Our customers photograph the night sky through telephoto lenses and focus them by hand in the dark. We want a robotic focuser motor that sits beside the lens and turns its own focus ring on command.

1. Volume: 500 a year. Works cost at most €200 each; all tooling together at most €10,000.
2. It mounts on top of the camera dovetail bar under the lens: 38 mm wide, 45 degree flanks. It must grip with 400 N, tightened by fingers, and also offer a 1/4-20 tripod thread.
3. Lenses stay unmodified and centred over the bar. Ring diameter and axis height above the bar's top: 70 at 55 mm, 90 at 70 mm, 120 at 90 mm. Hex keys are acceptable when setting up for a new lens.
4. The output shaft delivers 0.17 N m while moving and passes it to a dry ring without slip, in any telescope attitude. Rings run out by up to 1 mm in total. The sideways push on a ring must not exceed 17 N.
5. Steps at the ring's rim no coarser than 0.025 mm. A 120 mm ring turns at 90 degrees a second or faster.
6. It holds position while powered and can be turned by hand when off.
7. Supply: 12 V through a 5.5 x 2.5 mm plug, at most 9.6 W without the rotator.
8. Control by USB-C and by Wi-Fi. It also takes a temperature probe with a 3.5 mm plug and drives our field rotator through an eight-contact mini-DIN plug.
9. At most 600 g, and at most 120 mm along the lens.
10. Outdoors from -20 to +40 °C, with dew but no rain. Moves last up to 10 seconds, twenty an hour.

---

**Reaching the ring from beside the bar**

A belt round the lens would need a different length for every ring, from 220 to 377 mm round. A rubber wheel pressed on the rim suits them all. At 17 N of push and a dry friction of 0.8 it can pull 13.6 N, so 0.17 N m needs a radius of at least 12.5 mm. That is the limit at full push, and the push varies with load and attitude: a 35 mm wheel, which needs 9.7 N of pull, would leave the arm's spring only 0.1 N between slipping and pushing too hard. I take a 40 mm wheel, which needs 8.5 N.

The simplest layout puts the wheel on the motor shaft. A 42 mm motor needs a housing 46 mm wide, so its side lies 23 mm from the shaft and the wheel's edge only 20 mm. The housing would hit a barrel as wide as the ring. The wheel therefore goes on an arm, 37.87 mm from the motor shaft.

The arm should stand square to the push. For a 90 mm ring the motor shaft then lies √(65² + 37.87²) = 75 mm from the lens axis. A bracket holds the housing at 30 degrees to the clamp, with its shaft 29 mm above the bar's top. The three lenses then need slot settings only about 3 to 6 mm from the nominal position.

**Torque along the arm**

One gear pair over 38 mm at a ratio of 14:24 needs a 48 mm gear behind a 40 mm wheel, which would foul the lens. Idlers would add backlash. I use an enclosed 2 mm pitch toothed belt, 6 mm wide, on 14 and 24 teeth.

The motor is a 25 mm long NEMA 17 stepper giving 0.15 N m running. The wheel gets 0.15 × 24/14 = 0.257 N m, or about 0.24 after losses. One sixteenth-step moves the tread π × 40 / 3,200 × 14/24 = 0.023 mm.

At 0.17 N m the two belt strands differ by 0.17 / 0.00764 = 22 N. A total pull of 26 N gives each strand 13 N, so the slack one keeps about 2 N. The arm swings about the motor shaft, so belt tension is the same at every arm angle.

**Pressing evenly in any attitude**

Springing the whole housing along its slot would let about 400 g, or 4 N, add to or take from the push as the telescope tilts. I spring only the arm, which with its wheel weighs about 78 g.

Motor and wheel turn the same way, so their torques on the arm nearly cancel; full load changes the push by 8.5 × 20 × 10/24 / 37.87 = 1.9 N, and the arm's weight by about 0.5 N. To pass full torque without slip the spring must give at least 8.5 / 0.8 + 1.9 + 0.5 = 13.0 N, and to keep within 17 N of push at most 17 − 1.9 − 0.5 = 14.6 N.

A torsion spring of 1.8 mm wire sits round the pivot, wound 40.6 degrees. It gives an estimated 0.49 to 0.55 N m, which is 13.0 to 14.6 N at the wheel, over its first 3 degrees or 2 mm, and only these are used. Wound 38 degrees it would start at 11.6 N, where the loaded wheel pulls only about 8 N in one direction of turning. A dog in a notch keeps it preloaded and ends its travel at 6 degrees or 4 mm. A stop at 3 degrees would not limit the push: an arm against its stop is rigid, while the spring adds only 0.8 N a millimetre.

The user swings the arm to the ring and locks the hub with three set screws. The fourth faces the lens, so it is tightened with the focuser off the bar. Sliding the housing 1 mm further along the slot then loads the spring to the middle of those 2 mm, so that 1 mm of run-out stays within them wherever the ring stood.

**Pivot and wheel bearings**

The hub holds two flanged 12 x 18 x 4 bearings, their centres 7.4 mm apart. The 17 N acts 31 mm in front of the housing, so the front one carries 17 × 32.7 / 7.4 = 75 N. With the belt's pull and the wheel's 8.5 N of drive force along the arm, that becomes about 120 N. The arm base turns in them on a hollow sleeve, and the motor's pulley passes through it.

The hub must resist 17 × 0.0379 = 0.64 N m. At the set screws' groove that is 49 N, or 12 N a screw.

The wheel shaft's two bearings sit in a nose that reaches inside the wheel. The front one is centred 1.9 mm from the middle of the tread, so the wheel hardly overhangs. The shaft and its pulley are one piece of 303 stainless.

**Clamp and slot**

A fixed hook and a moving jaw take the dovetail. For 400 N an M5 stud needs about 0.2 × 400 × 5 = 400 N mm, or 36 N at the rim of a 22.4 mm knob. Two hardened 5 mm pins keep the jaw square, and two coil springs open it.

A rib on the bracket runs in a groove of the clamp, and one M4 screw locks it over 18 mm of travel. A second M4 hole sets the housing 10 mm further out. A bought bush gives the 1/4-20 thread.

**A metal housing that lets Wi-Fi out**

The shell carries motor, hub seat and bracket on one 8 mm front wall and takes the motor's heat. Metal blocks radio, so the rear cap is PC-ABS with a flexible antenna stuck inside. The port panel is part of the cap and faces away from the lens.

Two stacked boards sit behind the motor. The front one carries an angle sensor 1 mm from a magnet on the motor's rear shaft. The motor's four leads lie coiled in a channel beside it. No wire crosses a moving joint.

**What 500 a year allows**

A die-cast shell would need its own tool and still have to be bored for hub and motor. With €10,000 for all tooling I mill or turn the metal pieces, apart from the springs, which are formed from wire: 6061 for the structure, 303 stainless for the shafted pulley and the motor's pulley. Only the cap and the EPDM wheel get moulds. The cap's mould has one slide, for the panel. Milling asks for internal corners with a radius and pockets open to one side. Motor, bearings, belt, sockets, radio module and screws are bought.

**Building and service**

1. Bond the magnet and its cup to the motor, fix the motor in the shell, then fit its pulley and the bracket.
2. Plug in the motor beside the shell, coil its leads, and screw in boards and cap together.
3. Build hub, spring and arm base as a unit, slide it over the pulley and lock it.
4. Fit the cover with wheel shaft and belt on the base's tongue, pull it out with 26 N and tighten two screws.
5. Push on the wheel, then add the clamp.

The wheel pulls off by hand. This uncovers the outer arm screw, so a belt change leaves the housing closed.

**Check against the brief**

- Volume and cost: not costed; quotes must show the €200 apiece and the €10,000 of tooling. Milling from bar, two moulds and bought standard parts serve the aim.
- Dovetail, 400 N, 1/4-20: met by calculation; the jaw takes 36.5 to 44.5 mm.
- Three lenses: met. With the 120 mm ring and the arm square, the housing passes 3 mm from a barrel of the same width, less 0.9 mm once it is slid in to load the spring; a 35 mm wheel would leave only 0.3 mm.
- 0.17 N m at the shaft: met. The motor gives 0.24 N m there, but the belt's slack strand stays tight only up to 26 × 0.00764 = 0.20 N m.
- No slip on a dry ring: not shown, since the sum has nothing to spare. At the spring's soft end, with load and arm weight both against it, 13.0 − 1.9 − 0.5 = 10.6 N presses the wheel, which then pulls 0.8 × 10.6 = 8.5 N, just the 0.17 / 0.02 = 8.5 N needed. Dew roughly halves the grip. The 0.8 is assumed and the spring's force estimated, so both must be measured, the grip on the customers' rings, before the wheel's mould is made; less grip calls for another rubber or a larger wheel, though above 43 mm its step would be too coarse.
- Run-out: not shown. The first 2 mm of travel just cover 1 mm of run-out, if the slot is set exactly 1 mm past the first touch. The slot has no scale: each millimetre too far in adds 0.8 N to the push, and after 4 mm of travel the arm meets its stop, where the spring no longer limits the push. The bracket needs a scale, or the user a 1 mm gauge; neither is in the model yet.
- 17 N push: missed with the ring held fast. With the slot set so and the ring turning under 0.17 N m, the push is at most 14.6 + 1.9 + 0.5 = 17.0 N, with nothing to spare, and the spring's winding needs trimming on test. Held fast, the ring takes the motor's full 0.24 N m; the load then adds 0.24 × 10/24 / 0.03787 = 2.6 N, which makes 17.7 N, and at standstill the motor may give more. How far the running current of 0.85 A, and the 0.95 A for breaking away, can come down without losing steps has to be worked out on test, and the push measured in both cases. The model doesn't have a lower current yet.
- Step: 0.023 mm by calculation; whether a stiff ring follows every sixteenth-step is to be tested. Speed: 620 × 14/24 × 40/120 = 121 degrees a second against 90, if the motor holds its torque there, which its torque curve must show.
- Hand turning: met, since nothing in the drive locks itself. Holding: to be tested. There is no brake, and at a rest current of 0.3 A the motor holds only about 0.2 × 0.3 × 24/14 = 0.1 N m at the wheel.
- Supply: the 12 V jack takes the 5.5 x 2.5 mm plug, met. Power is budgeted at 12 V × 0.8 A = 9.6 W, which leaves no margin, so the draw while running must be measured. Breaking away at 0.95 A puts 6.2 × (0.95/0.85)² = 7.7 W in the windings, and the 3.3 V side takes up to 1.7 W. The 0.2 W left won't cover the losses in drivers and converter, so the limit is missed for that moment and the 0.95 A must come down.
- USB-C, Wi-Fi, probe, rotator: sockets and radio module are provided; the boards' circuits and the firmware aren't in the model yet. Radio range to be tested.
- Mass 538 g of 600 and length 104.3 mm of 120: met.
- Cold and dew: to be tested. The sockets are open, so the boards need a protective coating, not yet specified. At the stated duty the windings average about 1.1 W.

Two weak spots remain. The sensor reads the motor shaft, so it cannot see the wheel slip; the grip measurement has to rule that out for dry rings, and on a dewy one a slip can go unseen. The belt pulls 26 N on the motor shaft 21 mm from its mounting face, which the motor's supplier must confirm.

design.py (build123d, millimetres) builds the pieces and their assembly, and ends with product, the parts list, where each made piece names the folder of its shop programs. Part 1 of 2:

FILE: design.py
"""Robotic focus motor for telephoto lenses: a stepper turns a rubber wheel on a sprung swing arm."""

import math

from build123d import *


# Housing and arm pieces have z along the motor shaft, from the shell's front face toward the wheel.
# In the housing the ports face -x and the top +y; in the arm the wheel lies on +x.
# In use the clamp sits jaws down on top of the bar, so the lens lies over the clamp's back, on the motor's side of it.
UP = (0, 0, 1)
ON_BASE = (Align.CENTER, Align.CENTER, Align.MIN)
LEAD = 0.3  # lead-in on bores and shaft ends
DRILL_POINT = 0.3  # height of a 118 degree point for each mm of diameter
PIN_TIGHT = 0.02  # holes for pressed pins are reamed this much under
PITCH = {2: 0.4, 2.5: 0.45, 3: 0.5, 4: 0.7, 5: 0.8}

# Shell
SHELL_L, SHELL_W, SHELL_H, SHELL_CHAMFER = 60, 46, 60, 5
SHELL_CORNER_R, SHELL_EDGE_R = 1.5, 1
FRONT_WALL = 8
ROOM_W, ROOM_H, ROOM_R = 43, 56, 6.5
CHANNEL_W = 26  # way for the motor leads
SHELF_Z = -41.7  # carries the driver board
POST_X, POST_Y = 16, 24  # screws of cap and bracket
STACK_TAP, BRACKET_TAP = 7.7, 8
DOWELS = [(-18, 8), (18, -8)]
DOWEL_D, DOWEL_L, DOWEL_OUT = 3, 8, 3
NOTCH_L, NOTCH_MOUTH, NOTCH_END, NOTCH_R, NOTCH_DEPTH = 20, 43.2, 40.8, 2, 1.6
LOCK_Z, LOCK_RELIEF_D, LOCK_THREAD_R, LOCK_MOUTH_D = -2.7, 3.2, 23, 3.5
VENT_Z, VENT_D = -50, 1.2
HUB_D, HUB_SEAT = 28, 5.8

# Motor: NEMA 17 face
MOTOR_W, MOTOR_L, MOTOR_BELL, MOTOR_CHAMFER, MOTOR_STACK_CHAMFER = 42.3, 25, 8, 4.5, 6
MOTOR_HOLES, MOTOR_PILOT_D, MOTOR_PILOT_H, MOTOR_TAP = 31, 22, 2, 4.5
MOTOR_SHAFT_D, MOTOR_SHAFT_L, MOTOR_FLAT, MOTOR_FLAT_L, MOTOR_STUB = 5, 22, 2, 18, 3.5
MOTOR_SINK_D, MOTOR_SINK = 6, 4
OUTLET_Z, OUTLET_L, OUTLET_H = -28, 3, 1.6
MOTOR_HOLDING, MOTOR_RUNNING, MOTOR_SPEED = 0.2, 0.15, 620  # N m, N m, degrees a second

# Encoder magnet: its cup goes on the motor's rear shaft until the magnet meets the shaft's end
MAGNET_D, MAGNET_H, MAGNET_Z = 6, 2.5, -FRONT_WALL - MOTOR_L - MOTOR_STUB
CUP_D, CUP_BORE, CUP_ON_SHAFT, CUP_ON_MAGNET = 7.8, 6.05, 3, 2

# Rear cap with the port panel
CAP_T, CAP_WALL, CAP_EDGE, CAP_PLAY, CAP_FILLET = 2.5, 1.6, 0.6, 0.1, 0.5
CAP_SEAM = 0.25  # the rim stays clear of the shell, so that the screws clamp the boards
LIP_T, LIP_H, LIP_W = 1.2, 1.5, 37
BOSS_D, BOSS_SINK_D, BOSS_SINK, DRAFT = 7, 4.9, 2.7, 1
PANEL_TIP_T = 1.35
LAMP_Z, LAMP_YS, LAMP_D, LAMP_L, LAMP_PLAY = -58.5, (16.1, 8.4, 0.7), 2.3, 2, 0.1
RESET_Z, RESET_Y, RESET_D = -59.1, -5.8, 1.2
WINDOW_PLAY = 0.3

# Boards have the ports toward +x and their top toward the cap
BOARD_GAP = 0.4
BOARD_W, BOARD_H, BOARD_R = ROOM_W - 2 * BOARD_GAP, ROOM_H - 2 * BOARD_GAP, ROOM_R - BOARD_GAP
DRIVER_T, LOGIC_T = 1.6, 1
SPACER_L, SPACER_D, SPACER_PILOT, SPACER_HOLE, STACK_HOLE = 13, 4.8, 3.4, 3.5, 2.7
DRIVER_TOP = SHELF_Z - DRIVER_T
LOGIC_Z = DRIVER_TOP - SPACER_L
LINK_PINS = [(x, -POST_Y + y) for x in range(-7, 8, 2) for y in (-1, 1)]
LINK_HOLE, LINK_SOCKET_H = 0.8, 4.5
LEAD_Y, LEAD_XS, LEAD_HOLE, LEAD_D, LEAD_PLUG_H = 24.5, (-3, -1, 1, 3), 0.75, 0.9, 8
SLACK_Z, SLACK_RS = -19, (6.5, 7.5, 8.5, 9.5)  # the slack of the motor's leads lies coiled in the channel
RADIO_AT, RADIO_L, RADIO_W, RADIO_H, RADIO_BOARD_T = (-2.1, 6), 19.2, 18, 3.2, 0.8  # ESP32-WROOM-32UE
COAX_AT, COAX_SOCKET_D, COAX_SOCKET_H, COAX_PLUG_H, COAX_D = (-6.5, 5.7), 2, 1.25, 2, 0.81  # its U.FL socket, from the module's middle
ANTENNA_AT, ANTENNA_W, ANTENNA_L, ANTENNA_T = (-15.8, 6), 7, 25, 0.2  # stuck in the cap, outside the metal shell

# Sockets, each from the middle of its mouth on the board's face
PORT_X, PORT_AXIS = SHELL_W / 2, 6.5
DIN_Y, DIN_W, DIN_H, DIN_L = 11, 14, 12.8, 12.8  # mini-DIN 8, for a 9.5 plug
DIN_RING_D, DIN_PLUG_D, DIN_DEPTH = 10.3, 9.6, 8
DIN_PINS = [(x, y) for x in (-8.5, -11) for y in (-3.4, -1.2, 1.2, 3.4)]
DIN_HOLE, DIN_TAB_X, DIN_TAB_HOLE = 0.9, -4.7, 2.2
DC_Y, DC_W, DC_H, DC_L = -2.7, 9, 11, 14.4  # for a 5.5 x 2.5 barrel plug
DC_BORE, DC_DEPTH, DC_PIN_D = 6.3, 9.5, 2.5
DC_PINS, DC_HOLE = [(-13.7, 0), (-7.7, 0), (-10.7, 4.7)], 1.6
PROBE_Y, PROBE_NOSE_D, PROBE_L = -14.7, 5, 17  # for a 3.5 plug
PROBE_PEGS, PROBE_HOLE = (-6, -13), 1.7
USB_Y, USB_W, USB_H, USB_L, USB_SET_BACK = -14.4, 8.94, 3.26, 7.35, 0.4  # USB type C; a seated plug leaves 0.45 in front of the mouth

# Bracket; its arm is laid out along and across the clamp's floor, from the clamp's middle
BRACKET_T, BRACKET_EDGE, BRACKET_BORE = 5.5, 1.5, 29
SLOPE, KINK_X, KINK_R, CLAMP_FROM_KINK = 30, -6, 3.5, 50
BEAM_END, BEAM_CHAMFER = 20.5, 3
BEAM_W, GUSSET_AT, GUSSET_R = 16, -10, 10
RIB_W, RIB_H, RIB_FROM = 6.3, 2.5, -32
RELIEF_DEPTH, RELIEF_R = 4, 3.2
END_RELIEF, END_RELIEF_Y = (18, 10), 22.2
CORNER_RELIEF, CORNER_RELIEF_AT = (10, 9), (15.5, 16)
SLOT_W, SLOT_SINK_W, SLOT_SINK, SLOT_IN, SLOT_OUT = 4.3, 8, 2.4, 4, 14

# Clamp: x along the bar, y toward the knob, z out of its floor. The jaws take a 38 mm, 45 degree camera dovetail.
CLAMP_W, CLAMP_T, CLAMP_CHAMFER = 50, 11.5, 3
CLAMP_FROM, CLAMP_TO = -25, 16
JAW_H, UNDERCUT, LIP_R = 4.5, 2.5, 1.5
FIXED_LIP, JAW_FACE, JAW_BACK = -18, 19, 26
JAW_W = CLAMP_W - 0.6  # runs clear of the bracket
JAW_SHUT, JAW_OPEN = CLAMP_TO - JAW_FACE, 5
CLAMP_AXIS = -6  # level of grooves, stud, pins and springs
GROOVE_W, GROOVE_DEPTH = 6.5, 2.7
SLOT_SCREW_Y, SPARE_HOLE_Y, SLOT_TAP = 0, -10, 7.5  # in the spare hole the screw sets the housing 10 further out
CENTRE_D, CENTRE_DEPTH = 11.7, 4.5
BUSH_THREAD, BUSH_PITCH, BUSH_L, BUSH_MOUTH_D = 9.525, 25.4 / 16, 5.5, 8.8  # 3/8-16 UNC
BUSH_FLANGE_D, BUSH_FLANGE_T = 11, 0.8
BACK_POCKET_W, BACK_POCKET_FROM, BACK_POCKET_DEPTH, BACK_POCKET_R = 38, -22.5, 8.5, 3.2
TRIPOD_THREAD, TRIPOD_PITCH = 6.35, 25.4 / 20  # 1/4-20 UNC
GUIDE_X, GUIDE_D, GUIDE_L, GUIDE_BORE, GUIDE_DEPTH = 9, 5, 22, 5.1, 16.5
COIL_X, COIL_D, COIL_WIRE, COIL_TURNS, COIL_FREE = 17, 4.8, 0.5, 11, 21
COIL_POCKET_D, COIL_IN_BODY, COIL_IN_JAW = 5.2, 8, 2
COIL_FITTED = COIL_IN_BODY - JAW_SHUT + COIL_IN_JAW
STUD_D, STUD_L, STUD_IN, STUD_TAP, STUD_HOLE = 5, 50, 6.5, 7.7, 5.3
STUD_HEAD_Y = CLAMP_TO - STUD_IN + STUD_L
STUD_LOCK_Y, STUD_LOCK_L = 12.5, 3  # a set screw keeps the stud from turning out when the knob meets its head

# Knob, from the end of its stem
WASHER_T = 1
KNOB_Y = JAW_BACK + WASHER_T
STEM_D, STEM_L, KNOB_L, KNOB_D, KNOB_EDGE = 10, 20.2, 20.5, 22.4, 0.5
KNOB_RIBS, KNOB_MODULE, KNOB_SHIFT, KNOB_THINNING, RIB_MARGIN = 26, 0.8, 1, 0.2, 1.8  # the ribs have hobbed flanks
KNOB_ROOT_D = KNOB_MODULE * (KNOB_RIBS - 2.5 + 2 * KNOB_SHIFT)
KNOB_THREAD_L, KNOB_WELL_D = 12, 9
KNOB_WELL_Z = STUD_HEAD_Y - JAW_OPEN - KNOB_Y

# Belt drive inside the arm: 2GT belt, 14:24. The wheel gets 0.24 N m running, and moves 0.023 a sixteenth step
BELT_PITCH, BELT_TEETH, MOTOR_TEETH, WHEEL_TEETH = 2, 57, 14, 24
BELT_Z, BELT_W, BELT_CORD, BELT_BACK, BELT_TOOTH_H, BELT_TOOTH_D = 10.3, 6, 0.254, 0.63, 0.75, 1.11  # the cord and the back lie this far outside the pulley
PULLEY_GROOVE_D, PULLEY_GROOVE_DEPTH = 1.2, 0.77
PULLEY_FLARE_D, PULLEY_FLARE_OUT = 1.5, 0.25  # centred outside the tips, it opens each groove for the root of a 2GT tooth; the lips are rounded by tumbling
MOTOR_PITCH_R, WHEEL_PITCH_R = (teeth * BELT_PITCH / math.tau for teeth in (MOTOR_TEETH, WHEEL_TEETH))
BELT_SPAN = BELT_PITCH * (BELT_TEETH - (MOTOR_TEETH + WHEEL_TEETH) / 2) / 2
ARM_L = round(BELT_SPAN - (WHEEL_PITCH_R - MOTOR_PITCH_R) ** 2 / (2 * BELT_SPAN), 2)
# Each pulley has one flange: the motor's its boss, behind the belt; the wheel's a rim in front of it
PULLEY_Z, PULLEY_BOSS_D, PULLEY_TEETH_Z, PULLEY_END = 4, 9.6, 10.1, 16.5
PULLEY_SEAT = MOTOR_SHAFT_L - FRONT_WALL  # the floor of its bore stops on the shaft's end
PULLEY_SCREW_D, PULLEY_SCREW_L, PULLEY_SCREW_Z = 2.5, 2.5, 7
RIM_D, RIM_Z, RIM_T, DISH_D, DISH_DEPTH = 16, 16.4, 0.4, 11, 4.5

# Hub, pivot and arm spring
HUB_PLAY, HUB_FACE, HUB_NOSE_D, HUB_RECESS_D = 0.05, 1, 19.6, 20  # the hard anodised skin takes up half of the play
HUB_GROOVE, HUB_GROOVE_DEPTH = (-0.9, 1.1), 0.8  # the floor's ends from the set screws, which bear on the rear flank and draw the hub on to its seat
HUB_PIN_R, HUB_PIN_D, HUB_PIN_DEPTH = 11.8, 1.6, 1.4  # for the pin spanner that winds the spring
PIVOT_BEARING, PIVOT_FLANGE_D, PIVOT_RING_D = (12, 18, 4), 19.5, 13.9  # F6701ZZ: bore, outside, width
BEARING_FLANGE_T, END_FLOAT = 0.8, 0.1
PIVOT_REAR_Z, PIVOT_FRONT_Z = -3.7, 7.7  # outer faces of the two bearings
HUB_RECESS_Z, HUB_END = PIVOT_REAR_Z + BEARING_FLANGE_T, PIVOT_FRONT_Z - BEARING_FLANGE_T
PIVOT_SEAT_D, SLEEVE_D = PIVOT_BEARING[1] - 0.01, PIVOT_BEARING[0] - 0.01  # N7; g6, since the load stands still on the inner rings
SLEEVE_END, SLEEVE_BORE, SLEEVE_COLLAR_D = -5.6, 10, 13.4
CLIP_GROOVE_D, CLIP_GROOVE_W, CLIP_T, CLIP_W, CLIP_LUG = 11.5, 1.1, 1, 1.7, 3.3  # DIN 471 - 12
DOG_FROM, DOG_TO, DOG_Z, SPRING_SWING = 80, 100, -0.4, 6
HUB_NOTCH_R, HUB_NOTCH_Z, HUB_NOTCH_CORNER = 11, -0.6, 1.2
# Wound 40.6 degrees, 4 of them lost in the legs' holes: 0.49 to 0.55 N m, 13 to 14.6 N at the wheel over the first 2 of its 4 of travel.
# Wheel and motor turn the same way, so their torques on the arm nearly cancel: 0.17 N m at the wheel adds or takes 1.9 N.
SPRING_WIRE, SPRING_R, SPRING_TURNS, SPRING_PITCH, SPRING_BEND_R = 1.8, 11, 1.75, 2, 2.4
SPRING_Z, SPRING_LEG, SPRING_PRELOAD = 2.7, 2.2, 40.6
HUB_LEG, ARM_LEG = (-SPRING_R, -SPRING_BEND_R), (-SPRING_BEND_R, -SPRING_R)
SPRING_HOLE_D, SPRING_HOLE_DEPTH, SPRING_MOUTH_D = 2.1, 3.2, 2.6
SPRING_ROOM_D = 25.5

# Arm
ARM_ANGLE = -52
NECK_Z, PLATE_Z, COVER_Z, COVER_FACE = 1.3, 8, 10, 18
PLATE_END_D, COVER_HUB_W, COVER_END_W, COVER_EDGE = 17, 30, 21, 1
NOSE_D, NOSE_FOOT = 14, 1
POCKET_Z, POCKET_HUB_D, POCKET_END_D = 17, 13.6, 16.6
ISLAND = ((11.5, 7.8), (24.7, 9))  # between the belt's spans, as (x, diameter)
HOLLOW_R, HOLLOW_W, HOLLOW_ANGLE = 10.5, 4.6, 200  # lightens the cover and clears the spring's leg
# The cover slides on a tongue: in to slip the belt over the motor's pulley, out with a pull of 26 N to tension it
TONGUE_XS, TONGUE_W, TONGUE_H, TONGUE_PLAY, TONGUE_GAP = (12.5, 24), 5.4, 3.5, 0.04, 0.2
SLIDE_IN, SLIDE_OUT = 1, 0.4
ARM_SCREW_XS, ARM_SCREW_Z, ARM_SLOT_W, ARM_SINK_W = (16.5, 24), 16.2, 3.4, 6.2
REAR_BEARING, REAR_RING_D = (5, 10, 4), 6.4  # MF105ZZ
FRONT_BEARING, FRONT_RING_D = (4, 10, 4), 6  # MF104ZZ
WHEEL_FLANGE_D, WHEEL_FLANGE_ROOM_D, FRONT_BEARING_Z = 11.6, 11.8, 27.1
WHEEL_SEAT_D = REAR_BEARING[1] + 0.01  # H7: the outer rings slide in, and their flanges hold the shaft both ways
REAR_JOURNAL_D, FRONT_JOURNAL_D = REAR_BEARING[0] + 0.004, FRONT_BEARING[0] + 0.004  # k5
COLLAR_D, WAIST_D, SHIM_T = 6, 4.9, 0.5  # collar, waist and shim bear on the inner rings only
SHIM_Z = FRONT_BEARING_Z + FRONT_BEARING[2]
NOSE_END = SHIM_Z - BEARING_FLANGE_T - END_FLOAT

# Wheel
WHEEL_Z, WHEEL_W, WHEEL_D, WHEEL_RIBS, WHEEL_RIB_H, WHEEL_EDGE = 22, 18, 40, 64, 0.4, 0.5
FLANGE_D, FLANGE_T, FLANGE_EDGE = 21.5, 1.8, 0.5
BARREL_D, WHEEL_STRETCH, WHEEL_RAMP = 20, 0.8, 1.5  # the ramps centre the wheel and let a hand pull it off
FLUTES, FLUTE_D, FLUTE_DEPTH = 6, 10, 1  # ribs in the wheel's bore lie in the barrel's flutes, so that it cannot creep
SPINDLE_D, SPINDLE_PLAY, SPINDLE_Z, SPINDLE_END = 4, 0.02, SHIM_Z + SHIM_T, 41
SPINDLE_FLAT, SPINDLE_FLAT_L, CARRIER_SCREW_Z, CARRIER_RECESS_D = 1.5, 8, 36, 15

AXIS_HEIGHT = WHEEL_D / 2 - ARM_L * math.sin(math.radians(ARM_ANGLE))


# ---------------------------------------------------------------- outlines

def polar(r, degrees):
    return r * math.cos(math.radians(degrees)), r * math.sin(math.radians(degrees))


def corners(x, y):
    return [(x, y), (-x, y), (-x, -y), (x, -y)]


def octagon(w, h, c):
    x, y = w / 2, h / 2
    return [(x, c - y), (x, y - c), (x - c, y), (c - x, y), (-x, y - c), (-x, c - y), (c - x, -y), (x - c, -y)]


def outline(points):
    """A face through (x, y) or (x, y, corner radius)."""
    with BuildSketch() as face:
        Polygon(*[p[:2] for p in points], align=None)
        for p in points:
            if len(p) > 2:
                fillet(face.vertices().sort_by_distance((p[0], p[1], 0))[0], p[2])
    return face.sketch


def half_section(points):
    """The section of a turned piece, from (radius, z)."""
    return Plane.XZ * outline(points)


def on_beam(along, across):
    """A point of the bracket's arm."""
    (ax, ay), (bx, by) = polar(CLAMP_FROM_KINK + along, SLOPE), polar(across, SLOPE + 90)
    return KINK_X + ax + bx, SHELL_H / 2 + ay + by


def beam_slot(start, end, width):
    with BuildSketch() as slot:
        with Locations(on_beam((start + end) / 2, CLAMP_AXIS)):
            SlotCenterToCenter(end - start, width, rotation=SLOPE)
    return slot.sketch


def shell_outline():
    return outline([(*p, SHELL_CORNER_R) for p in octagon(SHELL_W, SHELL_H, SHELL_CHAMFER)])


def lock_mouths():
    """Where the set screws' holes leave the shell, as (angle, radius)."""
    return [(0, SHELL_W / 2), (90, SHELL_H / 2), (180, SHELL_W / 2), (270, SHELL_H / 2)]


def board_room(inset=0):
    with BuildSketch() as room:
        RectangleRounded(ROOM_W - 2 * inset, ROOM_H - 2 * inset, ROOM_R - inset)
    return room.sketch


def motor_room():
    with BuildSketch() as room:
        RectangleRounded(ROOM_W, ROOM_W, ROOM_R)
        RectangleRounded(CHANNEL_W, ROOM_H, ROOM_R)
    return room.sketch


def cap_recess():
    with BuildSketch() as recess:
        RectangleRounded(SHELL_W - 2 * NOTCH_DEPTH, ROOM_H - 2 * (CAP_PLAY + LIP_T), ROOM_R - 1)
    return recess.sketch


def notch_outline(play=0, past=0):
    """The port panel's outline as (y, z); past lengthens it behind the shell."""
    taper = (NOTCH_MOUTH - NOTCH_END) / 2 / NOTCH_L
    mouth, end, z = NOTCH_MOUTH / 2 - play + past * taper, NOTCH_END / 2 - play, NOTCH_L - SHELL_L - play
    return outline([(-mouth, -SHELL_L - past), (mouth, -SHELL_L - past), (end, z, NOTCH_R - play), (-end, z, NOTCH_R - play)])


def bracket_outline():
    body, foot = octagon(SHELL_W, SHELL_H, SHELL_CHAMFER), on_beam(GUSSET_AT, -BEAM_W)
    gusset = (SHELL_W / 2, foot[1] - (foot[0] - SHELL_W / 2) * math.tan(math.radians(2 * SLOPE)))
    tip = [(BEAM_END - BEAM_CHAMFER, -BEAM_W), (BEAM_END, BEAM_CHAMFER - BEAM_W), (BEAM_END, -BEAM_CHAMFER), (BEAM_END - BEAM_CHAMFER, 0)]
    return outline([body[0], (*gusset, GUSSET_R), (*foot, GUSSET_R), *[on_beam(*p) for p in tip], (KINK_X, SHELL_H / 2, KINK_R), *body[3:]])


def bracket_rib():
    return beam_slot(RIB_FROM, SLOT_SCREW_Y + SLOT_OUT, RIB_W)


def bracket_reliefs():
    """Pockets in the face that lies on the shell."""
    with BuildSketch() as reliefs:
        with Locations((0, END_RELIEF_Y), (0, -END_RELIEF_Y)):
            RectangleRounded(*END_RELIEF, RELIEF_R)
        with Locations(*corners(*CORNER_RELIEF_AT)):
            RectangleRounded(*CORNER_RELIEF, RELIEF_R)
    return reliefs.sketch


def bracket_slot(width):
    """The slot's ends stop the M4 screw."""
    play = (SLOT_W - 4) / 2
    return beam_slot(SLOT_SCREW_Y - SLOT_IN + play, SLOT_SCREW_Y + SLOT_OUT - play, width)


def two_rounds(near, far):
    """Two circles on the x axis, each (x, diameter), with their outer tangents."""
    (x0, d0), (x1, d1) = near, far
    turn = math.degrees(math.acos((d0 - d1) / 2 / (x1 - x0)))
    (ax, ay), (bx, by) = polar(d0 / 2, turn), polar(d1 / 2, turn)
    with BuildSketch() as face:
        with BuildLine():
            ThreePointArc((x0 + ax, ay), (x0 - d0 / 2, 0), (x0 + ax, -ay))
            Line((x0 + ax, -ay), (x1 + bx, -by))
            ThreePointArc((x1 + bx, -by), (x1 + d1 / 2, 0), (x1 + bx, by))
            Line((x1 + bx, by), (x0 + ax, ay))
        make_face()
    return face.sketch


def plate_outline():
    return two_rounds((0, HUB_D), (ARM_L, PLATE_END_D))


def cover_outline():
    corner = lambda flats, k: polar(flats / 2 / math.cos(math.pi / 8), 45 * k + 22.5)
    end = [corner(COVER_END_W, k) for k in (-2, -1, 0, 1)]
    return outline([*[(ARM_L + x, y) for x, y in end], *[corner(COVER_HUB_W, k) for k in (2, 3, 4, 5)]])


def belt_room():
    return two_rounds((0, POCKET_HUB_D), (ARM_L, POCKET_END_D))


def cover_hollow():
    with BuildSketch() as hollow:
        SlotArc(CenterArc((0, 0), HOLLOW_R, 180 - HOLLOW_ANGLE / 2, HOLLOW_ANGLE, mode=Mode.PRIVATE), HOLLOW_W)
    return hollow.sketch


def tongue_outline():
    return two_rounds(*[(x, TONGUE_W - TONGUE_PLAY) for x in TONGUE_XS])


def cover_slot(xs, width):
    """A slot over those places on the base, longer by the cover's travel."""
    return two_rounds((xs[0] - SLIDE_OUT, width), (xs[-1] + SLIDE_IN, width))


def belt_line(outward):
    """The belt's run, that far outside its cord."""
    return two_rounds((0, 2 * (MOTOR_PITCH_R + outward)), (ARM_L, 2 * (WHEEL_PITCH_R + outward)))


def pulley_d(teeth):
    return teeth * BELT_PITCH / math.pi - 2 * BELT_CORD


def pulley_grooves(teeth, first):
    """The grooves' centres; the first lies at that angle."""
    return [polar(pulley_d(teeth) / 2 - PULLEY_GROOVE_DEPTH + PULLEY_GROOVE_D / 2, first + 360 * k / teeth) for k in range(teeth)]


def pulley_flares(teeth, first):
    """The centres of the grooves' flared mouths."""
    return [polar(pulley_d(teeth) / 2 + PULLEY_FLARE_OUT, first + 360 * k / teeth) for k in range(teeth)]


def pulley_outline(teeth, first):
    with BuildSketch() as pulley:
        Circle(pulley_d(teeth) / 2)
        with Locations(*pulley_grooves(teeth, first)):
            Circle(PULLEY_GROOVE_D / 2, mode=Mode.SUBTRACT)
        with Locations(*pulley_flares(teeth, first)):
            Circle(PULLEY_FLARE_D / 2, mode=Mode.SUBTRACT)
    return pulley.sketch


def flute_places(closer=0):
    return [polar(BARREL_D / 2 - FLUTE_DEPTH + FLUTE_D / 2 - closer, 360 * (k + 0.5) / FLUTES) for k in range(FLUTES)]


def sector(inner, outer, start, end, corner=None):
    round_in = (corner,) if corner else ()
    return outline([(*polar(inner, start), *round_in), polar(outer, start), polar(outer, end), (*polar(inner, end), *round_in)])


def hub_notch():
    return sector(HUB_NOTCH_R, HUB_D / 2 + 3, DOG_FROM - SPRING_SWING, DOG_TO, HUB_NOTCH_CORNER)


def dog_outline():
    return sector(SPRING_ROOM_D / 2 - 1, HUB_D / 2 + 1, DOG_FROM, DOG_TO)


def clamp_outline():
    x, c = CLAMP_W / 2, CLAMP_CHAMFER
    return outline([(x - c, CLAMP_FROM), (x, CLAMP_FROM + c), (x, CLAMP_TO), (-x, CLAMP_TO), (-x, CLAMP_FROM + c), (c - x, CLAMP_FROM)])


def back_pocket():
    """Lightens the clamp, clear of the M4 holes, the centre hole and the guide bores."""
    x, y, r = BACK_POCKET_W / 2, SPARE_HOLE_Y - 4.5, BACK_POCKET_R
    neck, end = CLAMP_W / 2 - GROOVE_DEPTH - SLOT_TAP - 4, -CENTRE_D / 2 - 2
    far = CLAMP_TO - GUIDE_DEPTH - 3
    return outline([(x, BACK_POCKET_FROM, r), (x, y, r), (neck, y, 2), (neck, end, r), (end, end, 1), (end, far, r), (-x, far, r), (-x, BACK_POCKET_FROM, r)])


def fixed_jaw_outline():
    x, c = CLAMP_W / 2, CLAMP_CHAMFER
    return outline([(x - c, CLAMP_FROM), (x, CLAMP_FROM + c), (x, FIXED_LIP, LIP_R), (-x, FIXED_LIP, LIP_R), (-x, CLAMP_FROM + c), (c - x, CLAMP_FROM)])


def jaw_outline():
    x, c, lip = JAW_W / 2, CLAMP_CHAMFER, JAW_FACE - UNDERCUT
    return outline([(-x, lip, LIP_R), (x, lip, LIP_R), (x, JAW_BACK - c), (x - c, JAW_BACK), (c - x, JAW_BACK), (-x, JAW_BACK - c)])


def teeth_outline(teeth, module, shift, thinning, outside):
    """20 degree involute teeth, the first on +x."""
    angle = math.radians(20)
    pitch_r = module * teeth / 2
    base_r, root_r, tip_r = pitch_r * math.cos(angle), pitch_r - module * (1.25 - shift), outside / 2
    involute = lambda a: math.tan(a) - a
    thickness = module * (math.pi / 2 + 2 * shift * math.tan(angle)) - thinning
    half = lambda r: math.degrees(thickness / 2 / pitch_r + involute(angle) - involute(math.acos(min(base_r / r, 1))))
    start_r = max(base_r, root_r)
    radii, step = (start_r, (start_r + tip_r) / 2, tip_r), 360 / teeth
    with BuildSketch() as gear:
        with BuildLine():
            for k in range(teeth):
                at = k * step
                for side in (-1, 1):
                    ThreePointArc(*[polar(r, at + side * half(r)) for r in radii])
                    if start_r > root_r:
                        Line(polar(root_r, at + side * half(start_r)), polar(start_r, at + side * half(start_r)))
                ThreePointArc(*[polar(tip_r, at + side * half(tip_r)) for side in (-1, 0, 1)])
                ThreePointArc(polar(root_r, at + half(start_r)), polar(root_r, at + step / 2), polar(root_r, at + step - half(start_r)))
        make_face()
    return gear.sketch


def tread_outline():
    step, root = 360 / WHEEL_RIBS, WHEEL_D / 2 - WHEEL_RIB_H
    with BuildSketch() as tread:
        with BuildLine():
            for k in range(WHEEL_RIBS):
                ThreePointArc(polar(root, (k - 0.5) * step), polar(WHEEL_D / 2, k * step), polar(root, (k + 0.5) * step))
        make_face()
    return tread.sketch


def port_windows():
    """The panel's openings as (y, z)."""
    play = 2 * WINDOW_PLAY
    with BuildSketch() as windows:
        for y, w, h in ((DIN_Y, DIN_W, DIN_H), (DC_Y, DC_W, DC_H)):
            with Locations((y, DRIVER_TOP - h / 2)):
                RectangleRounded(w + play, h + play, WINDOW_PLAY)
        with Locations((PROBE_Y, DRIVER_TOP - PROBE_NOSE_D / 2)):
            Circle((PROBE_NOSE_D + play) / 2)
        with Locations((USB_Y, LOGIC_Z + USB_H / 2)):
            RectangleRounded(USB_W + play, USB_H + play, 1.5)
        with Locations(*[(y, LAMP_Z) for y in LAMP_YS]):
            Circle(LAMP_D / 2)
        with Locations((RESET_Y, RESET_Z)):
            Circle(RESET_D / 2)
    return windows.sketch


def drilled(d, depth, mouth=0):
    """A blind hole down from the origin, with its drill point and a chamfered mouth."""
    top = [(d / 2 + mouth, 0), (d / 2, -mouth)] if mouth else [(d / 2, 0)]
    with BuildPart() as hole:
        revolve(half_section([(0, 0), (0, -depth - DRILL_POINT * d), (d / 2, -depth), *top[::-1]]), Axis.Z)
    return hole.part


def tap_drill_depth(d, depth):
    return depth + 1.6 * PITCH[d]


def tapped(d, depth):
    """A blind thread down from the origin, with its core hole below."""
    core, floor = d - PITCH[d], tap_drill_depth(d, depth)
    with BuildPart() as hole:
        revolve(half_section([(0, 0), (0, -floor - DRILL_POINT * core), (core / 2, -floor), (core / 2, -depth), (d / 2, -depth), (d / 2, 0)]), Axis.Z)
    return hole.part


def facing(origin, normal):
    return Location(Plane(origin, z_dir=normal))


def circle_at(part, z, d, x=0):
    """The round edge of that diameter at that height."""
    return [e for e in part.edges().filter_by(GeomType.CIRCLE) if abs(e.radius - d / 2) < 1e-4 and (e.arc_center - Vector(x, 0, z)).length < 1e-4]


# ---------------------------------------------------------------- housing

def make_shell():
    with BuildPart() as shell:
        extrude(shell_outline(), amount=-SHELL_L, dir=UP)
        fillet(shell.edges().group_by(Axis.Z)[-1], SHELL_EDGE_R)
        extrude(Pos(Z=SHELF_Z) * board_room(), amount=-SHELL_L, dir=UP, mode=Mode.SUBTRACT)
        extrude(Pos(Z=-FRONT_WALL) * motor_room(), amount=-SHELL_L, dir=UP, mode=Mode.SUBTRACT)
        extrude(Plane.YZ.offset(-SHELL_W / 2) * notch_outline(past=1), amount=NOTCH_DEPTH, dir=(1, 0, 0), mode=Mode.SUBTRACT)
        # Hub seat and motor pilot, in line
        CounterBoreHole(MOTOR_PILOT_D / 2, HUB_D / 2, HUB_SEAT, FRONT_WALL)
        chamfer(circle_at(shell, 0, HUB_D), LEAD)
        with Locations(*corners(MOTOR_HOLES / 2, MOTOR_HOLES / 2)):
            CounterBoreHole(3.4 / 2, MOTOR_SINK_D / 2, MOTOR_SINK, FRONT_WALL)
        with Locations(*DOWELS):
            CounterSinkHole((DOWEL_D - PIN_TIGHT) / 2, DOWEL_D / 2 + LEAD, FRONT_WALL, 90)
        with Locations(*corners(POST_X, POST_Y)):
            add(tapped(3, BRACKET_TAP), mode=Mode.SUBTRACT)
        with Locations(*[facing((x, y, SHELF_Z), (0, 0, -1)) for x, y in corners(POST_X, POST_Y)]):
            add(tapped(2.5, STACK_TAP), mode=Mode.SUBTRACT)
        # Four set screws lock the hub; the two long holes are relieved
        for angle in (0, 90):
            with Locations(facing((0, 0, LOCK_Z), (*polar(1, angle), 0))):
                Cylinder(3 / 2, SHELL_H, mode=Mode.SUBTRACT)
        for side in (-1, 1):
            with Locations(facing((0, side * SHELL_H / 2, LOCK_Z), (0, side, 0))):
                add(drilled(LOCK_RELIEF_D, SHELL_H / 2 - LOCK_THREAD_R), mode=Mode.SUBTRACT)
        with Locations(*[facing((*polar(r, angle), LOCK_Z), (*polar(1, angle), 0)) for angle, r in lock_mouths()]):
            CounterSinkHole(3 / 2, LOCK_MOUTH_D / 2, 1, 90)
        with Locations(facing((0, SHELL_H / 2, VENT_Z), (0, 1, 0))):
            Hole(VENT_D / 2, SHELL_H - ROOM_H)
    return shell.part


def make_bracket():
    with BuildPart() as bracket:
        extrude(bracket_outline(), amount=BRACKET_T, dir=UP)
        chamfer(bracket.edges().group_by(Axis.Z)[-1], BRACKET_EDGE)
        extrude(bracket_rib(), amount=-RIB_H, dir=UP)
        extrude(bracket_reliefs(), amount=RELIEF_DEPTH, dir=UP, mode=Mode.SUBTRACT)
        extrude(Pos(Z=-RIB_H) * bracket_slot(SLOT_W), amount=RIB_H + BRACKET_T, dir=UP, mode=Mode.SUBTRACT)
        extrude(Pos(Z=BRACKET_T) * bracket_slot(SLOT_SINK_W), amount=-SLOT_SINK, dir=UP, mode=Mode.SUBTRACT)
        with Locations((0, 0, BRACKET_T)):
            CounterSinkHole(BRACKET_BORE / 2, BRACKET_BORE / 2 + LEAD, BRACKET_T, 90)
            with Locations(*corners(POST_X, POST_Y)):
                CounterSinkHole(3.4 / 2, 2.24 * 3 / 2, BRACKET_T, 90)
        with Locations(*[facing((x, y, 0), (0, 0, -1)) for x, y in DOWELS]):
            add(drilled(DOWEL_D + 0.1, DOWEL_OUT + 0.2, LEAD), mode=Mode.SUBTRACT)
    return bracket.part


def cap_boss(height):
    foot, top = BOSS_D / 2 + CAP_FILLET + 0.1, BOSS_D / 2 - height * math.tan(math.radians(DRAFT))
    with BuildPart() as boss:
        revolve(half_section([(0, -0.5), (foot, -0.5), (foot, 0), (BOSS_D / 2, 0, CAP_FILLET), (top, height), (0, height)]), Axis.Z)
    return boss.part


def make_rear_cap():
    back, rim, floor, wall = -SHELL_L - CAP_T, -SHELL_L - CAP_SEAM, -SHELL_L - CAP_T + CAP_WALL, NOTCH_DEPTH - SHELL_W / 2
    boss_h, tip = LOGIC_Z - LOGIC_T - floor, NOTCH_L - SHELL_L
    with BuildPart() as cap:
        extrude(Pos(Z=back) * shell_outline(), amount=rim - back, dir=UP)
        chamfer(cap.edges().group_by(Axis.Z)[0], CAP_EDGE)
        # A lip at each end locates it in the shell
        with BuildSketch(Plane.XY.offset(rim)):
            add(board_room(CAP_PLAY))
            Rectangle(LIP_W, SHELL_H, mode=Mode.INTERSECT)
        extrude(amount=LIP_H)
        with BuildPart(mode=Mode.SUBTRACT) as hollow:
            extrude(Pos(Z=floor) * cap_recess(), amount=CAP_T + LIP_H, dir=UP)
            fillet(hollow.edges().group_by(Axis.Z)[0], CAP_FILLET)
        with Locations(*[(x, y, floor) for x, y in corners(POST_X, POST_Y)]):
            add(cap_boss(boss_h))
        with Locations(*[facing((x, y, back), (0, 0, -1)) for x, y in corners(POST_X, POST_Y)]):
            CounterBoreHole(STACK_HOLE / 2, BOSS_SINK_D / 2, BOSS_SINK, CAP_WALL + boss_h)
        # Port panel, drafted on its inner face
        with BuildPart():
            extrude(Plane.YZ.offset(-SHELL_W / 2) * notch_outline(CAP_PLAY, CAP_SEAM), amount=NOTCH_DEPTH, dir=(1, 0, 0))
            with BuildSketch(Plane.XZ):
                Polygon((wall, rim), (wall, tip), (PANEL_TIP_T - SHELL_W / 2, tip), align=None)
            extrude(amount=SHELL_H / 2, both=True, mode=Mode.SUBTRACT)
        extrude(Plane.YZ.offset(-SHELL_W / 2) * port_windows(), amount=NOTCH_DEPTH, dir=(1, 0, 0), mode=Mode.SUBTRACT)
    return cap.part


def make_light_pipe():
    with BuildPart() as pipe:
        Cylinder((LAMP_D - LAMP_PLAY) / 2, LAMP_L, align=ON_BASE)
        chamfer(pipe.edges().group_by(Axis.Z)[-1], LEAD)
    return pipe.part


# ---------------------------------------------------------------- motor and encoder

def make_motor_stator():
    with BuildPart() as stator:
        for z, h, c in ((0, MOTOR_BELL, MOTOR_CHAMFER), (MOTOR_BELL, MOTOR_L - 2 * MOTOR_BELL, MOTOR_STACK_CHAMFER), (MOTOR_L - MOTOR_BELL, MOTOR_BELL, MOTOR_CHAMFER)):
            extrude(Pos(Z=-z) * outline(octagon(MOTOR_W, MOTOR_W, c)), amount=-h, dir=UP)
        Cylinder(MOTOR_PILOT_D / 2 - 0.02, MOTOR_PILOT_H, align=ON_BASE)
        chamfer(stator.edges().group_by(Axis.Z)[-1], LEAD)
        with Locations((0, (MOTOR_W + OUTLET_H) / 2, OUTLET_Z + FRONT_WALL - OUTLET_L / 2)):
            Box(8, OUTLET_H, OUTLET_L)
        with Locations((0, 0, -MOTOR_L / 2)):
            Cylinder(13.2, 12, mode=Mode.SUBTRACT)
        Hole(MOTOR_SHAFT_D / 2 + 0.02)
        with Locations(*corners(MOTOR_HOLES / 2, MOTOR_HOLES / 2)):
            add(tapped(3, MOTOR_TAP + 0.5), mode=Mode.SUBTRACT)
    return stator.part


def make_motor_rotor():
    with BuildPart() as rotor:
        with Locations((0, 0, -MOTOR_L - MOTOR_STUB)):
            Cylinder(MOTOR_SHAFT_D / 2 - 0.01, MOTOR_STUB + MOTOR_L + MOTOR_SHAFT_L, align=ON_BASE)
        chamfer(rotor.edges().filter_by(GeomType.CIRCLE), LEAD)
        with Locations((0, 0, -MOTOR_L / 2)):
            Cylinder(13, 11.8)
        with Locations((MOTOR_FLAT + 1, 0, MOTOR_SHAFT_L - MOTOR_FLAT_L)):
            Box(2, MOTOR_SHAFT_D, MOTOR_FLAT_L, align=ON_BASE, mode=Mode.SUBTRACT)
    return rotor.part


def make_magnet_cup():
    r, shaft, seat, edge = CUP_D / 2, MOTOR_SHAFT_D / 2, CUP_BORE / 2, 0.2
    with BuildPart() as cup:
        revolve(half_section([(shaft, 0), (seat, 0), (seat, edge - CUP_ON_MAGNET), (seat + edge, -CUP_ON_MAGNET), (r - edge, -CUP_ON_MAGNET), (r, edge - CUP_ON_MAGNET),
                              (r, CUP_ON_SHAFT), (shaft, CUP_ON_SHAFT)]), Axis.Z)
    return cup.part


def make_magnet():
    with BuildPart() as magnet:
        Cylinder(MAGNET_D / 2, MAGNET_H, align=ON_BASE)
        chamfer(magnet.edges().filter_by(GeomType.CIRCLE), 0.15)
    return magnet.part


def make_angle_sensor():
    with BuildPart() as chip:
        with Locations((0, 0, 0.2)):
            Box(3.9, 4.9, 1.5, align=ON_BASE)
        with GridLocations(4.9, 1.27, 2, 4):
            Box(1.1, 0.4, 0.6, align=ON_BASE)
    return chip.part


# ---------------------------------------------------------------- boards and sockets

def make_driver_board():
    with BuildPart() as board:
        extrude(board_room(BOARD_GAP), amount=DRIVER_T, dir=UP)
        for d, places in ((SPACER_HOLE, corners(POST_X, POST_Y)), (LINK_HOLE, LINK_PINS), (LEAD_HOLE, [(x, LEAD_Y) for x in LEAD_XS]),
                          (DIN_HOLE, [(PORT_X + x, DIN_Y + y) for x, y in DIN_PINS]), (DIN_TAB_HOLE, [(PORT_X + DIN_TAB_X, DIN_Y)]),
                          (DC_HOLE, [(PORT_X + x, DC_Y + y) for x, y in DC_PINS]), (PROBE_HOLE, [(PORT_X + x, PROBE_Y) for x in PROBE_PEGS])):
            with Locations(*places):
                Hole(d / 2)
    return board.part


def make_logic_board():
    with BuildPart() as board:
        extrude(board_room(BOARD_GAP), amount=LOGIC_T, dir=UP)
        for d, places in ((STACK_HOLE, corners(POST_X, POST_Y)), (LINK_HOLE, LINK_PINS)):
            with Locations(*places):
                Hole(d / 2)
    return board.part


def make_spacer():
    with BuildPart() as spacer:
        Cylinder(SPACER_D / 2, SPACER_L, align=ON_BASE)
        with Locations((0, 0, -1.4)):
            Cylinder(SPACER_PILOT / 2, 1.4, align=ON_BASE)
        Hole(STACK_HOLE / 2)
    return spacer.part


def make_link_header():
    with BuildPart() as header:
        with Locations((0, -POST_Y)):
            Box(16, 4, 1.5, align=ON_BASE)
        with Locations(*[(x, y, -2.8) for x, y in LINK_PINS]):
            Box(0.5, 0.5, 2.8 + SPACER_L - 1, align=ON_BASE)
    return header.part


def make_link_socket():
    with BuildPart() as socket:
        with Locations((0, -POST_Y, -LINK_SOCKET_H)):
            Box(16.4, 4, LINK_SOCKET_H, align=ON_BASE)
        with Locations(*LINK_PINS):
            Box(0.5, 0.3, 2.2, align=ON_BASE)
            with Locations((0, 0, -LINK_SOCKET_H)):
                Box(0.5, 0.5, LINK_SOCKET_H - 0.5, align=ON_BASE, mode=Mode.SUBTRACT)
    return socket.part


def make_motor_header():  # JST PH, 4 poles
    with BuildPart() as header:
        with Locations((0, 0.55, -6)):
            Box(9.9, 4.5, 6, align=ON_BASE)
            Box(8.9, 3.5, 4.8, align=ON_BASE, mode=Mode.SUBTRACT)
            with Locations((0, -2)):
                Box(4, 0.5, 4.8, align=ON_BASE, mode=Mode.SUBTRACT)
        with Locations(*[(x, 0, -5) for x in LEAD_XS]):
            Box(0.5, 0.5, 8.4, align=ON_BASE)
    return header.part


def make_motor_plug():
    with BuildPart() as plug:
        with Locations((0, 0.55, -LEAD_PLUG_H)):
            Box(9.8, 4.5, LEAD_PLUG_H - 6, align=ON_BASE)
            Box(8.96, 3.4, LEAD_PLUG_H - 1.2, align=ON_BASE)
            with Locations((0, -1.95)):
                Box(3.8, 0.5, LEAD_PLUG_H - 1.2, align=ON_BASE)
        with Locations(*[(x, 0, -5.5) for x in LEAD_XS]):
            Box(0.5, 0.5, 5, align=ON_BASE, mode=Mode.SUBTRACT)
    return plug.part


def make_radio_module():
    with BuildPart() as module:
        with BuildSketch(Plane.XY.offset(RADIO_BOARD_T)):
            Rectangle(RADIO_L - 2, RADIO_W - 2)
            with Locations((COAX_AT[0] - 1, COAX_AT[1] + 1)):
                Rectangle(7, 7, mode=Mode.SUBTRACT)
        extrude(amount=RADIO_H - RADIO_BOARD_T)
        Box(RADIO_L, RADIO_W, RADIO_BOARD_T, align=ON_BASE)
        with Locations((*COAX_AT, RADIO_BOARD_T)):
            Cylinder(COAX_SOCKET_D / 2, COAX_SOCKET_H, align=ON_BASE)
    return module.part


def make_antenna_plug():
    with BuildPart() as plug:
        Cylinder(1.5, COAX_PLUG_H, align=ON_BASE)
        with Locations((-2, 0, COAX_PLUG_H - 1.2)):
            Box(2, 1.4, 1.2, align=ON_BASE)
        Cylinder(COAX_SOCKET_D / 2 - 0.01, COAX_SOCKET_H, align=ON_BASE, mode=Mode.SUBTRACT)
    return plug.part


def make_antenna():
    with BuildPart() as antenna:
        Box(ANTENNA_W, ANTENNA_L, ANTENNA_T, align=ON_BASE)
    return antenna.part


def mouth(height):
    """The face of a socket: sketch x is y, sketch y is z, from the plug's axis."""
    return Plane((0, 0, height), (0, 1, 0), (1, 0, 0))


def make_rotator_socket():
    with BuildPart() as socket:
        with Locations((-DIN_L / 2, 0)):
            Box(DIN_L, DIN_W, DIN_H, align=ON_BASE)
        with BuildSketch(mouth(PORT_AXIS)):
            Circle(DIN_RING_D / 2)
            Circle(4.1, mode=Mode.SUBTRACT)
            with Locations((0, 4.4)):
                Rectangle(1.5, 2.6)
            with Locations((-2.8, -2.9), (2.8, -2.9)):
                Rectangle(1.2, 1.6)
            with Locations((0, -5.6)):
                Rectangle(1.6, 1.2)
            with Locations((-2.1, 1.5), (0, 1.5), (2.1, 1.5), (-2.6, -0.5), (0.5, -0.5), (2.6, -0.5), (-1, -2.5), (1, -2.5)):
                Rectangle(1.1, 1.1)
        extrude(amount=-DIN_DEPTH, mode=Mode.SUBTRACT)
        with Locations(*[(x, y, -3.2) for x, y in DIN_PINS]):
            Box(0.4, 0.7, 3.2, align=ON_BASE)
        with Locations((DIN_TAB_X, 0, -3.2)):
            Box(0.4, 2, 3.2, align=ON_BASE)
    return socket.part


def make_rotator_shield():
    with BuildPart() as shield:
        with BuildSketch(mouth(PORT_AXIS)):
            Circle(DIN_RING_D / 2)
            Circle(DIN_PLUG_D / 2, mode=Mode.SUBTRACT)
            with Locations((0, DIN_RING_D / 2)):
                Rectangle(4.6, 3, mode=Mode.SUBTRACT)
        extrude(amount=-DIN_DEPTH)
    return shield.part


def make_power_jack():
    with BuildPart() as jack:
        with Locations((-3.5 / 2, 0)):
            Box(3.5, DC_W, DC_H, align=ON_BASE)
        with BuildSketch(mouth(PORT_AXIS)):
            Circle(4)
            with Locations((0, -PORT_AXIS / 2)):
                Rectangle(DC_W, PORT_AXIS)
        extrude(amount=-DC_L)
        with Locations(mouth(PORT_AXIS)):
            Hole(DC_BORE / 2, DC_DEPTH)
        with Locations(*[(x, y, -3.2) for x, y in DC_PINS]):
            Box(1, 1, 5, align=ON_BASE)
    return jack.part


def make_power_pin():
    with BuildPart() as pin:
        with BuildSketch(mouth(PORT_AXIS).offset(-DC_DEPTH)):
            Circle(DC_PIN_D / 2)
        extrude(amount=DC_DEPTH - 1)
        fillet(pin.edges().group_by(Axis.X)[-1], 1)
    return pin.part


def make_probe_jack():
    with BuildPart() as jack:
        with Locations((-(PROBE_L + 2.5) / 2, 0)):
            Box(PROBE_L - 2.5, 6, PROBE_NOSE_D, align=ON_BASE)
        with BuildSketch(mouth(PROBE_NOSE_D / 2)):
            Circle(PROBE_NOSE_D / 2 - 0.02)
        extrude(amount=-2.5)
        with Locations(mouth(PROBE_NOSE_D / 2)):
            Hole(3.6 / 2, 14.5)
        with Locations(*[(x, 0, -1) for x in PROBE_PEGS]):
            Cylinder(PROBE_HOLE / 2 - 0.05, 1, align=ON_BASE)
    return jack.part


def make_usb_shell():  # its four solder legs are left off
    with BuildPart() as shell:
        with BuildSketch(mouth(-USB_H / 2)):
            RectangleRounded(USB_W, USB_H, 1.35)
            RectangleRounded(USB_W - 0.6, USB_H - 0.6, 1.05, mode=Mode.SUBTRACT)
        extrude(amount=-USB_L)
    return shell.part


def make_usb_insert():
    with BuildPart() as insert:
        with BuildSketch(mouth(-USB_H / 2).offset(-USB_L)):
            RectangleRounded(USB_W - 0.6, USB_H - 0.6, 1.05)
        extrude(amount=USB_L - 6.2)
        with BuildSketch(mouth(-USB_H / 2).offset(-USB_L)):
            Rectangle(6.7, 0.7)
        extrude(amount=USB_L - 1.4)
        with Locations((-USB_L - 0.3, 0, -0.6)):
            Box(0.6, 6.7, 0.6, align=ON_BASE)
    return insert.part

# ---------------------------------------------------------------- swing arm

def hub_groove():
    """The set screws' groove as (radius, z), from the rear."""
    r, (rear, front) = (HUB_D - HUB_PLAY) / 2, HUB_GROOVE
    return [(r, LOCK_Z + rear - HUB_GROOVE_DEPTH), (r - HUB_GROOVE_DEPTH, LOCK_Z + rear), (r - HUB_GROOVE_DEPTH, LOCK_Z + front), (r, LOCK_Z + front + HUB_GROOVE_DEPTH)]


def make_hub():
    r, nose, seat, recess, lead = (HUB_D - HUB_PLAY) / 2, HUB_NOSE_D / 2, PIVOT_SEAT_D / 2, HUB_RECESS_D / 2, 0.2
    with BuildPart() as hub:
        revolve(half_section([(recess, -HUB_SEAT), (r - LEAD, -HUB_SEAT), (r, LEAD - HUB_SEAT), *hub_groove(), (r, HUB_FACE), (nose, HUB_FACE), (nose, HUB_END),
                              (seat + lead, HUB_END), (seat, HUB_END - lead), (seat, HUB_RECESS_Z + lead), (seat + lead, HUB_RECESS_Z), (recess, HUB_RECESS_Z)]), Axis.Z)
        extrude(Pos(Z=HUB_NOTCH_Z) * hub_notch(), amount=HUB_FACE - HUB_NOTCH_Z, dir=UP, mode=Mode.SUBTRACT)
        with Locations((*HUB_LEG, HUB_FACE)):
            add(drilled(SPRING_HOLE_D, SPRING_HOLE_DEPTH), mode=Mode.SUBTRACT)
            CounterSinkHole(SPRING_HOLE_D / 2, SPRING_MOUTH_D / 2, 1, 118)
        with Locations(*[facing((0, side * HUB_PIN_R, -HUB_SEAT), (0, 0, -1)) for side in (-1, 1)]):
            add(drilled(HUB_PIN_D, HUB_PIN_DEPTH), mode=Mode.SUBTRACT)
    return hub.part


def make_circlip():
    lugs = CLIP_GROOVE_D / 2 + CLIP_LUG / 2
    with BuildPart() as clip:
        with BuildSketch():
            with Locations((0, -0.3)):
                Circle(CLIP_GROOVE_D / 2 + CLIP_W - 0.3)
            with Locations(polar(lugs, 73), polar(lugs, 107)):
                Circle(CLIP_LUG / 2)
                Circle(0.85, mode=Mode.SUBTRACT)
            Circle(CLIP_GROOVE_D / 2, mode=Mode.SUBTRACT)
            with Locations((0, lugs)):
                Rectangle(2.4, 2 * CLIP_LUG, mode=Mode.SUBTRACT)
        extrude(amount=CLIP_T)
    return clip.part


def make_arm_spring():  # left-hand torsion spring that winds tighter as the lens pushes the wheel back
    with BuildPart() as spring:
        with BuildLine() as wire:
            coil = add(Rot(Z=180) * Helix(SPRING_PITCH, SPRING_TURNS * SPRING_PITCH, SPRING_R, center=(0, 0, SPRING_Z), lefthand=True, mode=Mode.PRIVATE)).edge()
            for end, way, leg in ((0, -1, HUB_LEG), (1, 1, ARM_LEG)):
                knee = TangentArc(coil @ end, (*leg, (coil @ end).Z + way * (SPRING_BEND_R + 0.075)), tangent=(coil % end) * way)
                Line(knee @ 1, (knee @ 1) + (knee % 1) * SPRING_LEG)
        path = wire.wire()
        with BuildSketch(Plane(path @ 0, z_dir=path % 0)):
            Circle(SPRING_WIRE / 2)
        sweep(path=path, is_frenet=True)
    return spring.part


def make_arm_base():
    sleeve, bore, collar, groove = SLEEVE_D / 2, SLEEVE_BORE / 2, SLEEVE_COLLAR_D / 2, CLIP_GROOVE_D / 2
    with BuildPart() as base:
        with BuildSketch(Plane.XY.offset(NECK_Z)):
            Circle(HUB_D / 2)
        extrude(amount=PLATE_Z - NECK_Z)
        # The dog that ends the spring's travel
        with BuildSketch(Plane.XY.offset(DOG_Z)):
            Circle(HUB_D / 2)
            add(dog_outline(), mode=Mode.INTERSECT)
        extrude(amount=NECK_Z - DOG_Z)
        with Locations((0, 0, PLATE_Z)):
            Hole(SPRING_ROOM_D / 2, PLATE_Z - DOG_Z)
        extrude(Pos(Z=PLATE_Z) * plate_outline(), amount=COVER_Z - PLATE_Z, dir=UP)
        # The sleeve that turns in the hub's bearings; the motor's pulley passes through it
        revolve(half_section([(0, SLEEVE_END), (sleeve - 0.2, SLEEVE_END), (sleeve, SLEEVE_END + 0.2), (sleeve, PIVOT_REAR_Z - CLIP_GROOVE_W), (groove, PIVOT_REAR_Z - CLIP_GROOVE_W),
                              (groove, PIVOT_REAR_Z), (sleeve, PIVOT_REAR_Z), (sleeve, PIVOT_FRONT_Z), (collar, PIVOT_FRONT_Z), (collar, PLATE_Z), (0, PLATE_Z)]), Axis.Z)
        with Locations(facing((0, 0, SLEEVE_END), (0, 0, -1))):
            CounterSinkHole(bore, bore + LEAD, COVER_Z - SLEEVE_END, 90)
        with Locations(facing((*ARM_LEG, PLATE_Z), (0, 0, -1))):
            CounterSinkHole(SPRING_HOLE_D / 2, SPRING_MOUTH_D / 2, COVER_Z - PLATE_Z, 118)
        # The tongue for the cover
        extrude(Pos(Z=COVER_Z) * tongue_outline(), amount=TONGUE_H, dir=UP)
        chamfer(base.edges().group_by(Axis.Z)[-1], LEAD)
        with Locations(*[(x, 0, COVER_Z + TONGUE_H) for x in ARM_SCREW_XS]):
            Hole(3 / 2, COVER_Z + TONGUE_H - PLATE_Z)
    return base.part


def make_arm_cover():
    with BuildPart() as cover:
        extrude(Pos(Z=COVER_Z) * cover_outline(), amount=COVER_FACE - COVER_Z, dir=UP)
        chamfer(cover.edges().group_by(Axis.Z)[0], COVER_EDGE)
        with Locations((ARM_L, 0, COVER_FACE)):
            Cylinder(NOSE_D / 2, NOSE_END - COVER_FACE, align=ON_BASE)
        fillet(circle_at(cover, COVER_FACE, NOSE_D, ARM_L), NOSE_FOOT)
        # The belt's track holds its loop open while the cover goes on
        with BuildSketch(Plane.XY.offset(COVER_Z)):
            add(belt_room())
            add(two_rounds(*ISLAND), mode=Mode.SUBTRACT)
            add(cover_hollow())
        extrude(amount=POCKET_Z - COVER_Z, mode=Mode.SUBTRACT)
        # One bore for both of the wheel's bearings
        with Locations(facing((ARM_L, 0, POCKET_Z), (0, 0, -1))):
            CounterBoreHole(WHEEL_SEAT_D / 2, WHEEL_FLANGE_ROOM_D / 2, BEARING_FLANGE_T, NOSE_END - POCKET_Z)
        chamfer(circle_at(cover, POCKET_Z + BEARING_FLANGE_T, WHEEL_SEAT_D, ARM_L) + circle_at(cover, NOSE_END, WHEEL_SEAT_D, ARM_L), LEAD)
        # Groove for the tongue and slots for the two screws
        extrude(Pos(Z=COVER_Z) * cover_slot(TONGUE_XS, TONGUE_W), amount=TONGUE_H + TONGUE_GAP, dir=UP, mode=Mode.SUBTRACT)
        extrude(Pos(Z=ARM_SCREW_Z) * cover_slot(ARM_SCREW_XS, ARM_SINK_W), amount=COVER_FACE - ARM_SCREW_Z, dir=UP, mode=Mode.SUBTRACT)
        for x in ARM_SCREW_XS:
            extrude(Pos(Z=COVER_Z) * cover_slot([x], ARM_SLOT_W), amount=COVER_FACE - COVER_Z, dir=UP, mode=Mode.SUBTRACT)
    return cover.part


def make_motor_pulley():
    bore, boss, tip = MOTOR_SHAFT_D / 2, PULLEY_BOSS_D / 2, pulley_d(MOTOR_TEETH) / 2
    with BuildPart() as pulley:
        extrude(Pos(Z=PULLEY_TEETH_Z) * pulley_outline(MOTOR_TEETH, 180), amount=PULLEY_END - PULLEY_TEETH_Z, dir=UP)
        revolve(half_section([(tip + LEAD, PULLEY_END - 2 * LEAD), (tip + LEAD, PULLEY_END), (tip - LEAD, PULLEY_END)]), Axis.Z, mode=Mode.SUBTRACT)
        revolve(half_section([(0, PULLEY_Z), (boss - LEAD, PULLEY_Z), (boss, PULLEY_Z + LEAD), (boss, PULLEY_TEETH_Z), (0, PULLEY_TEETH_Z)]), Axis.Z)
        with Locations(facing((0, 0, PULLEY_Z), (0, 0, -1))):
            CounterSinkHole(bore, bore + LEAD, PULLEY_SEAT - PULLEY_Z, 90)
        with Locations(facing((boss, 0, PULLEY_SCREW_Z), (1, 0, 0))):
            Hole(PULLEY_SCREW_D / 2, boss)
    return pulley.part


def make_belt():  # a tooth lies at the far side of the motor's pulley
    inward = BELT_CORD + BELT_TOOTH_H - BELT_TOOTH_D / 2
    cord = belt_line(0).wire()
    start = cord.param_at_point((-MOTOR_PITCH_R, 0, 0))
    line = belt_line(-inward).wire()
    with BuildPart() as belt:
        with BuildSketch(Plane.XY.offset(BELT_Z)):
            add(belt_line(BELT_BACK - BELT_CORD))
            add(belt_line(-BELT_CORD), mode=Mode.SUBTRACT)
            with Locations(*[line.closest_points(Vertex(cord @ ((start + k / BELT_TEETH) % 1)))[0] for k in range(BELT_TEETH)]):
                Circle(BELT_TOOTH_D / 2)
        extrude(amount=BELT_W)
    return belt.part


def shaft_profile():
    """The wheel shaft in front of its pulley, as (radius, z) from the wheel's end."""
    spindle, front, waist, rear, collar = (SPINDLE_D - SPINDLE_PLAY) / 2, FRONT_JOURNAL_D / 2, WAIST_D / 2, REAR_JOURNAL_D / 2, COLLAR_D / 2
    rear_end = POCKET_Z + REAR_BEARING[2]
    return [(spindle - LEAD, SPINDLE_END), (spindle, SPINDLE_END - LEAD), (spindle, SPINDLE_Z), (front, SHIM_Z), (front, FRONT_BEARING_Z), (waist, FRONT_BEARING_Z),
            (waist, rear_end + LEAD), (rear, rear_end), (rear, POCKET_Z), (collar, POCKET_Z), (collar, RIM_Z + RIM_T), (RIM_D / 2, RIM_Z + RIM_T), (RIM_D / 2, RIM_Z)]
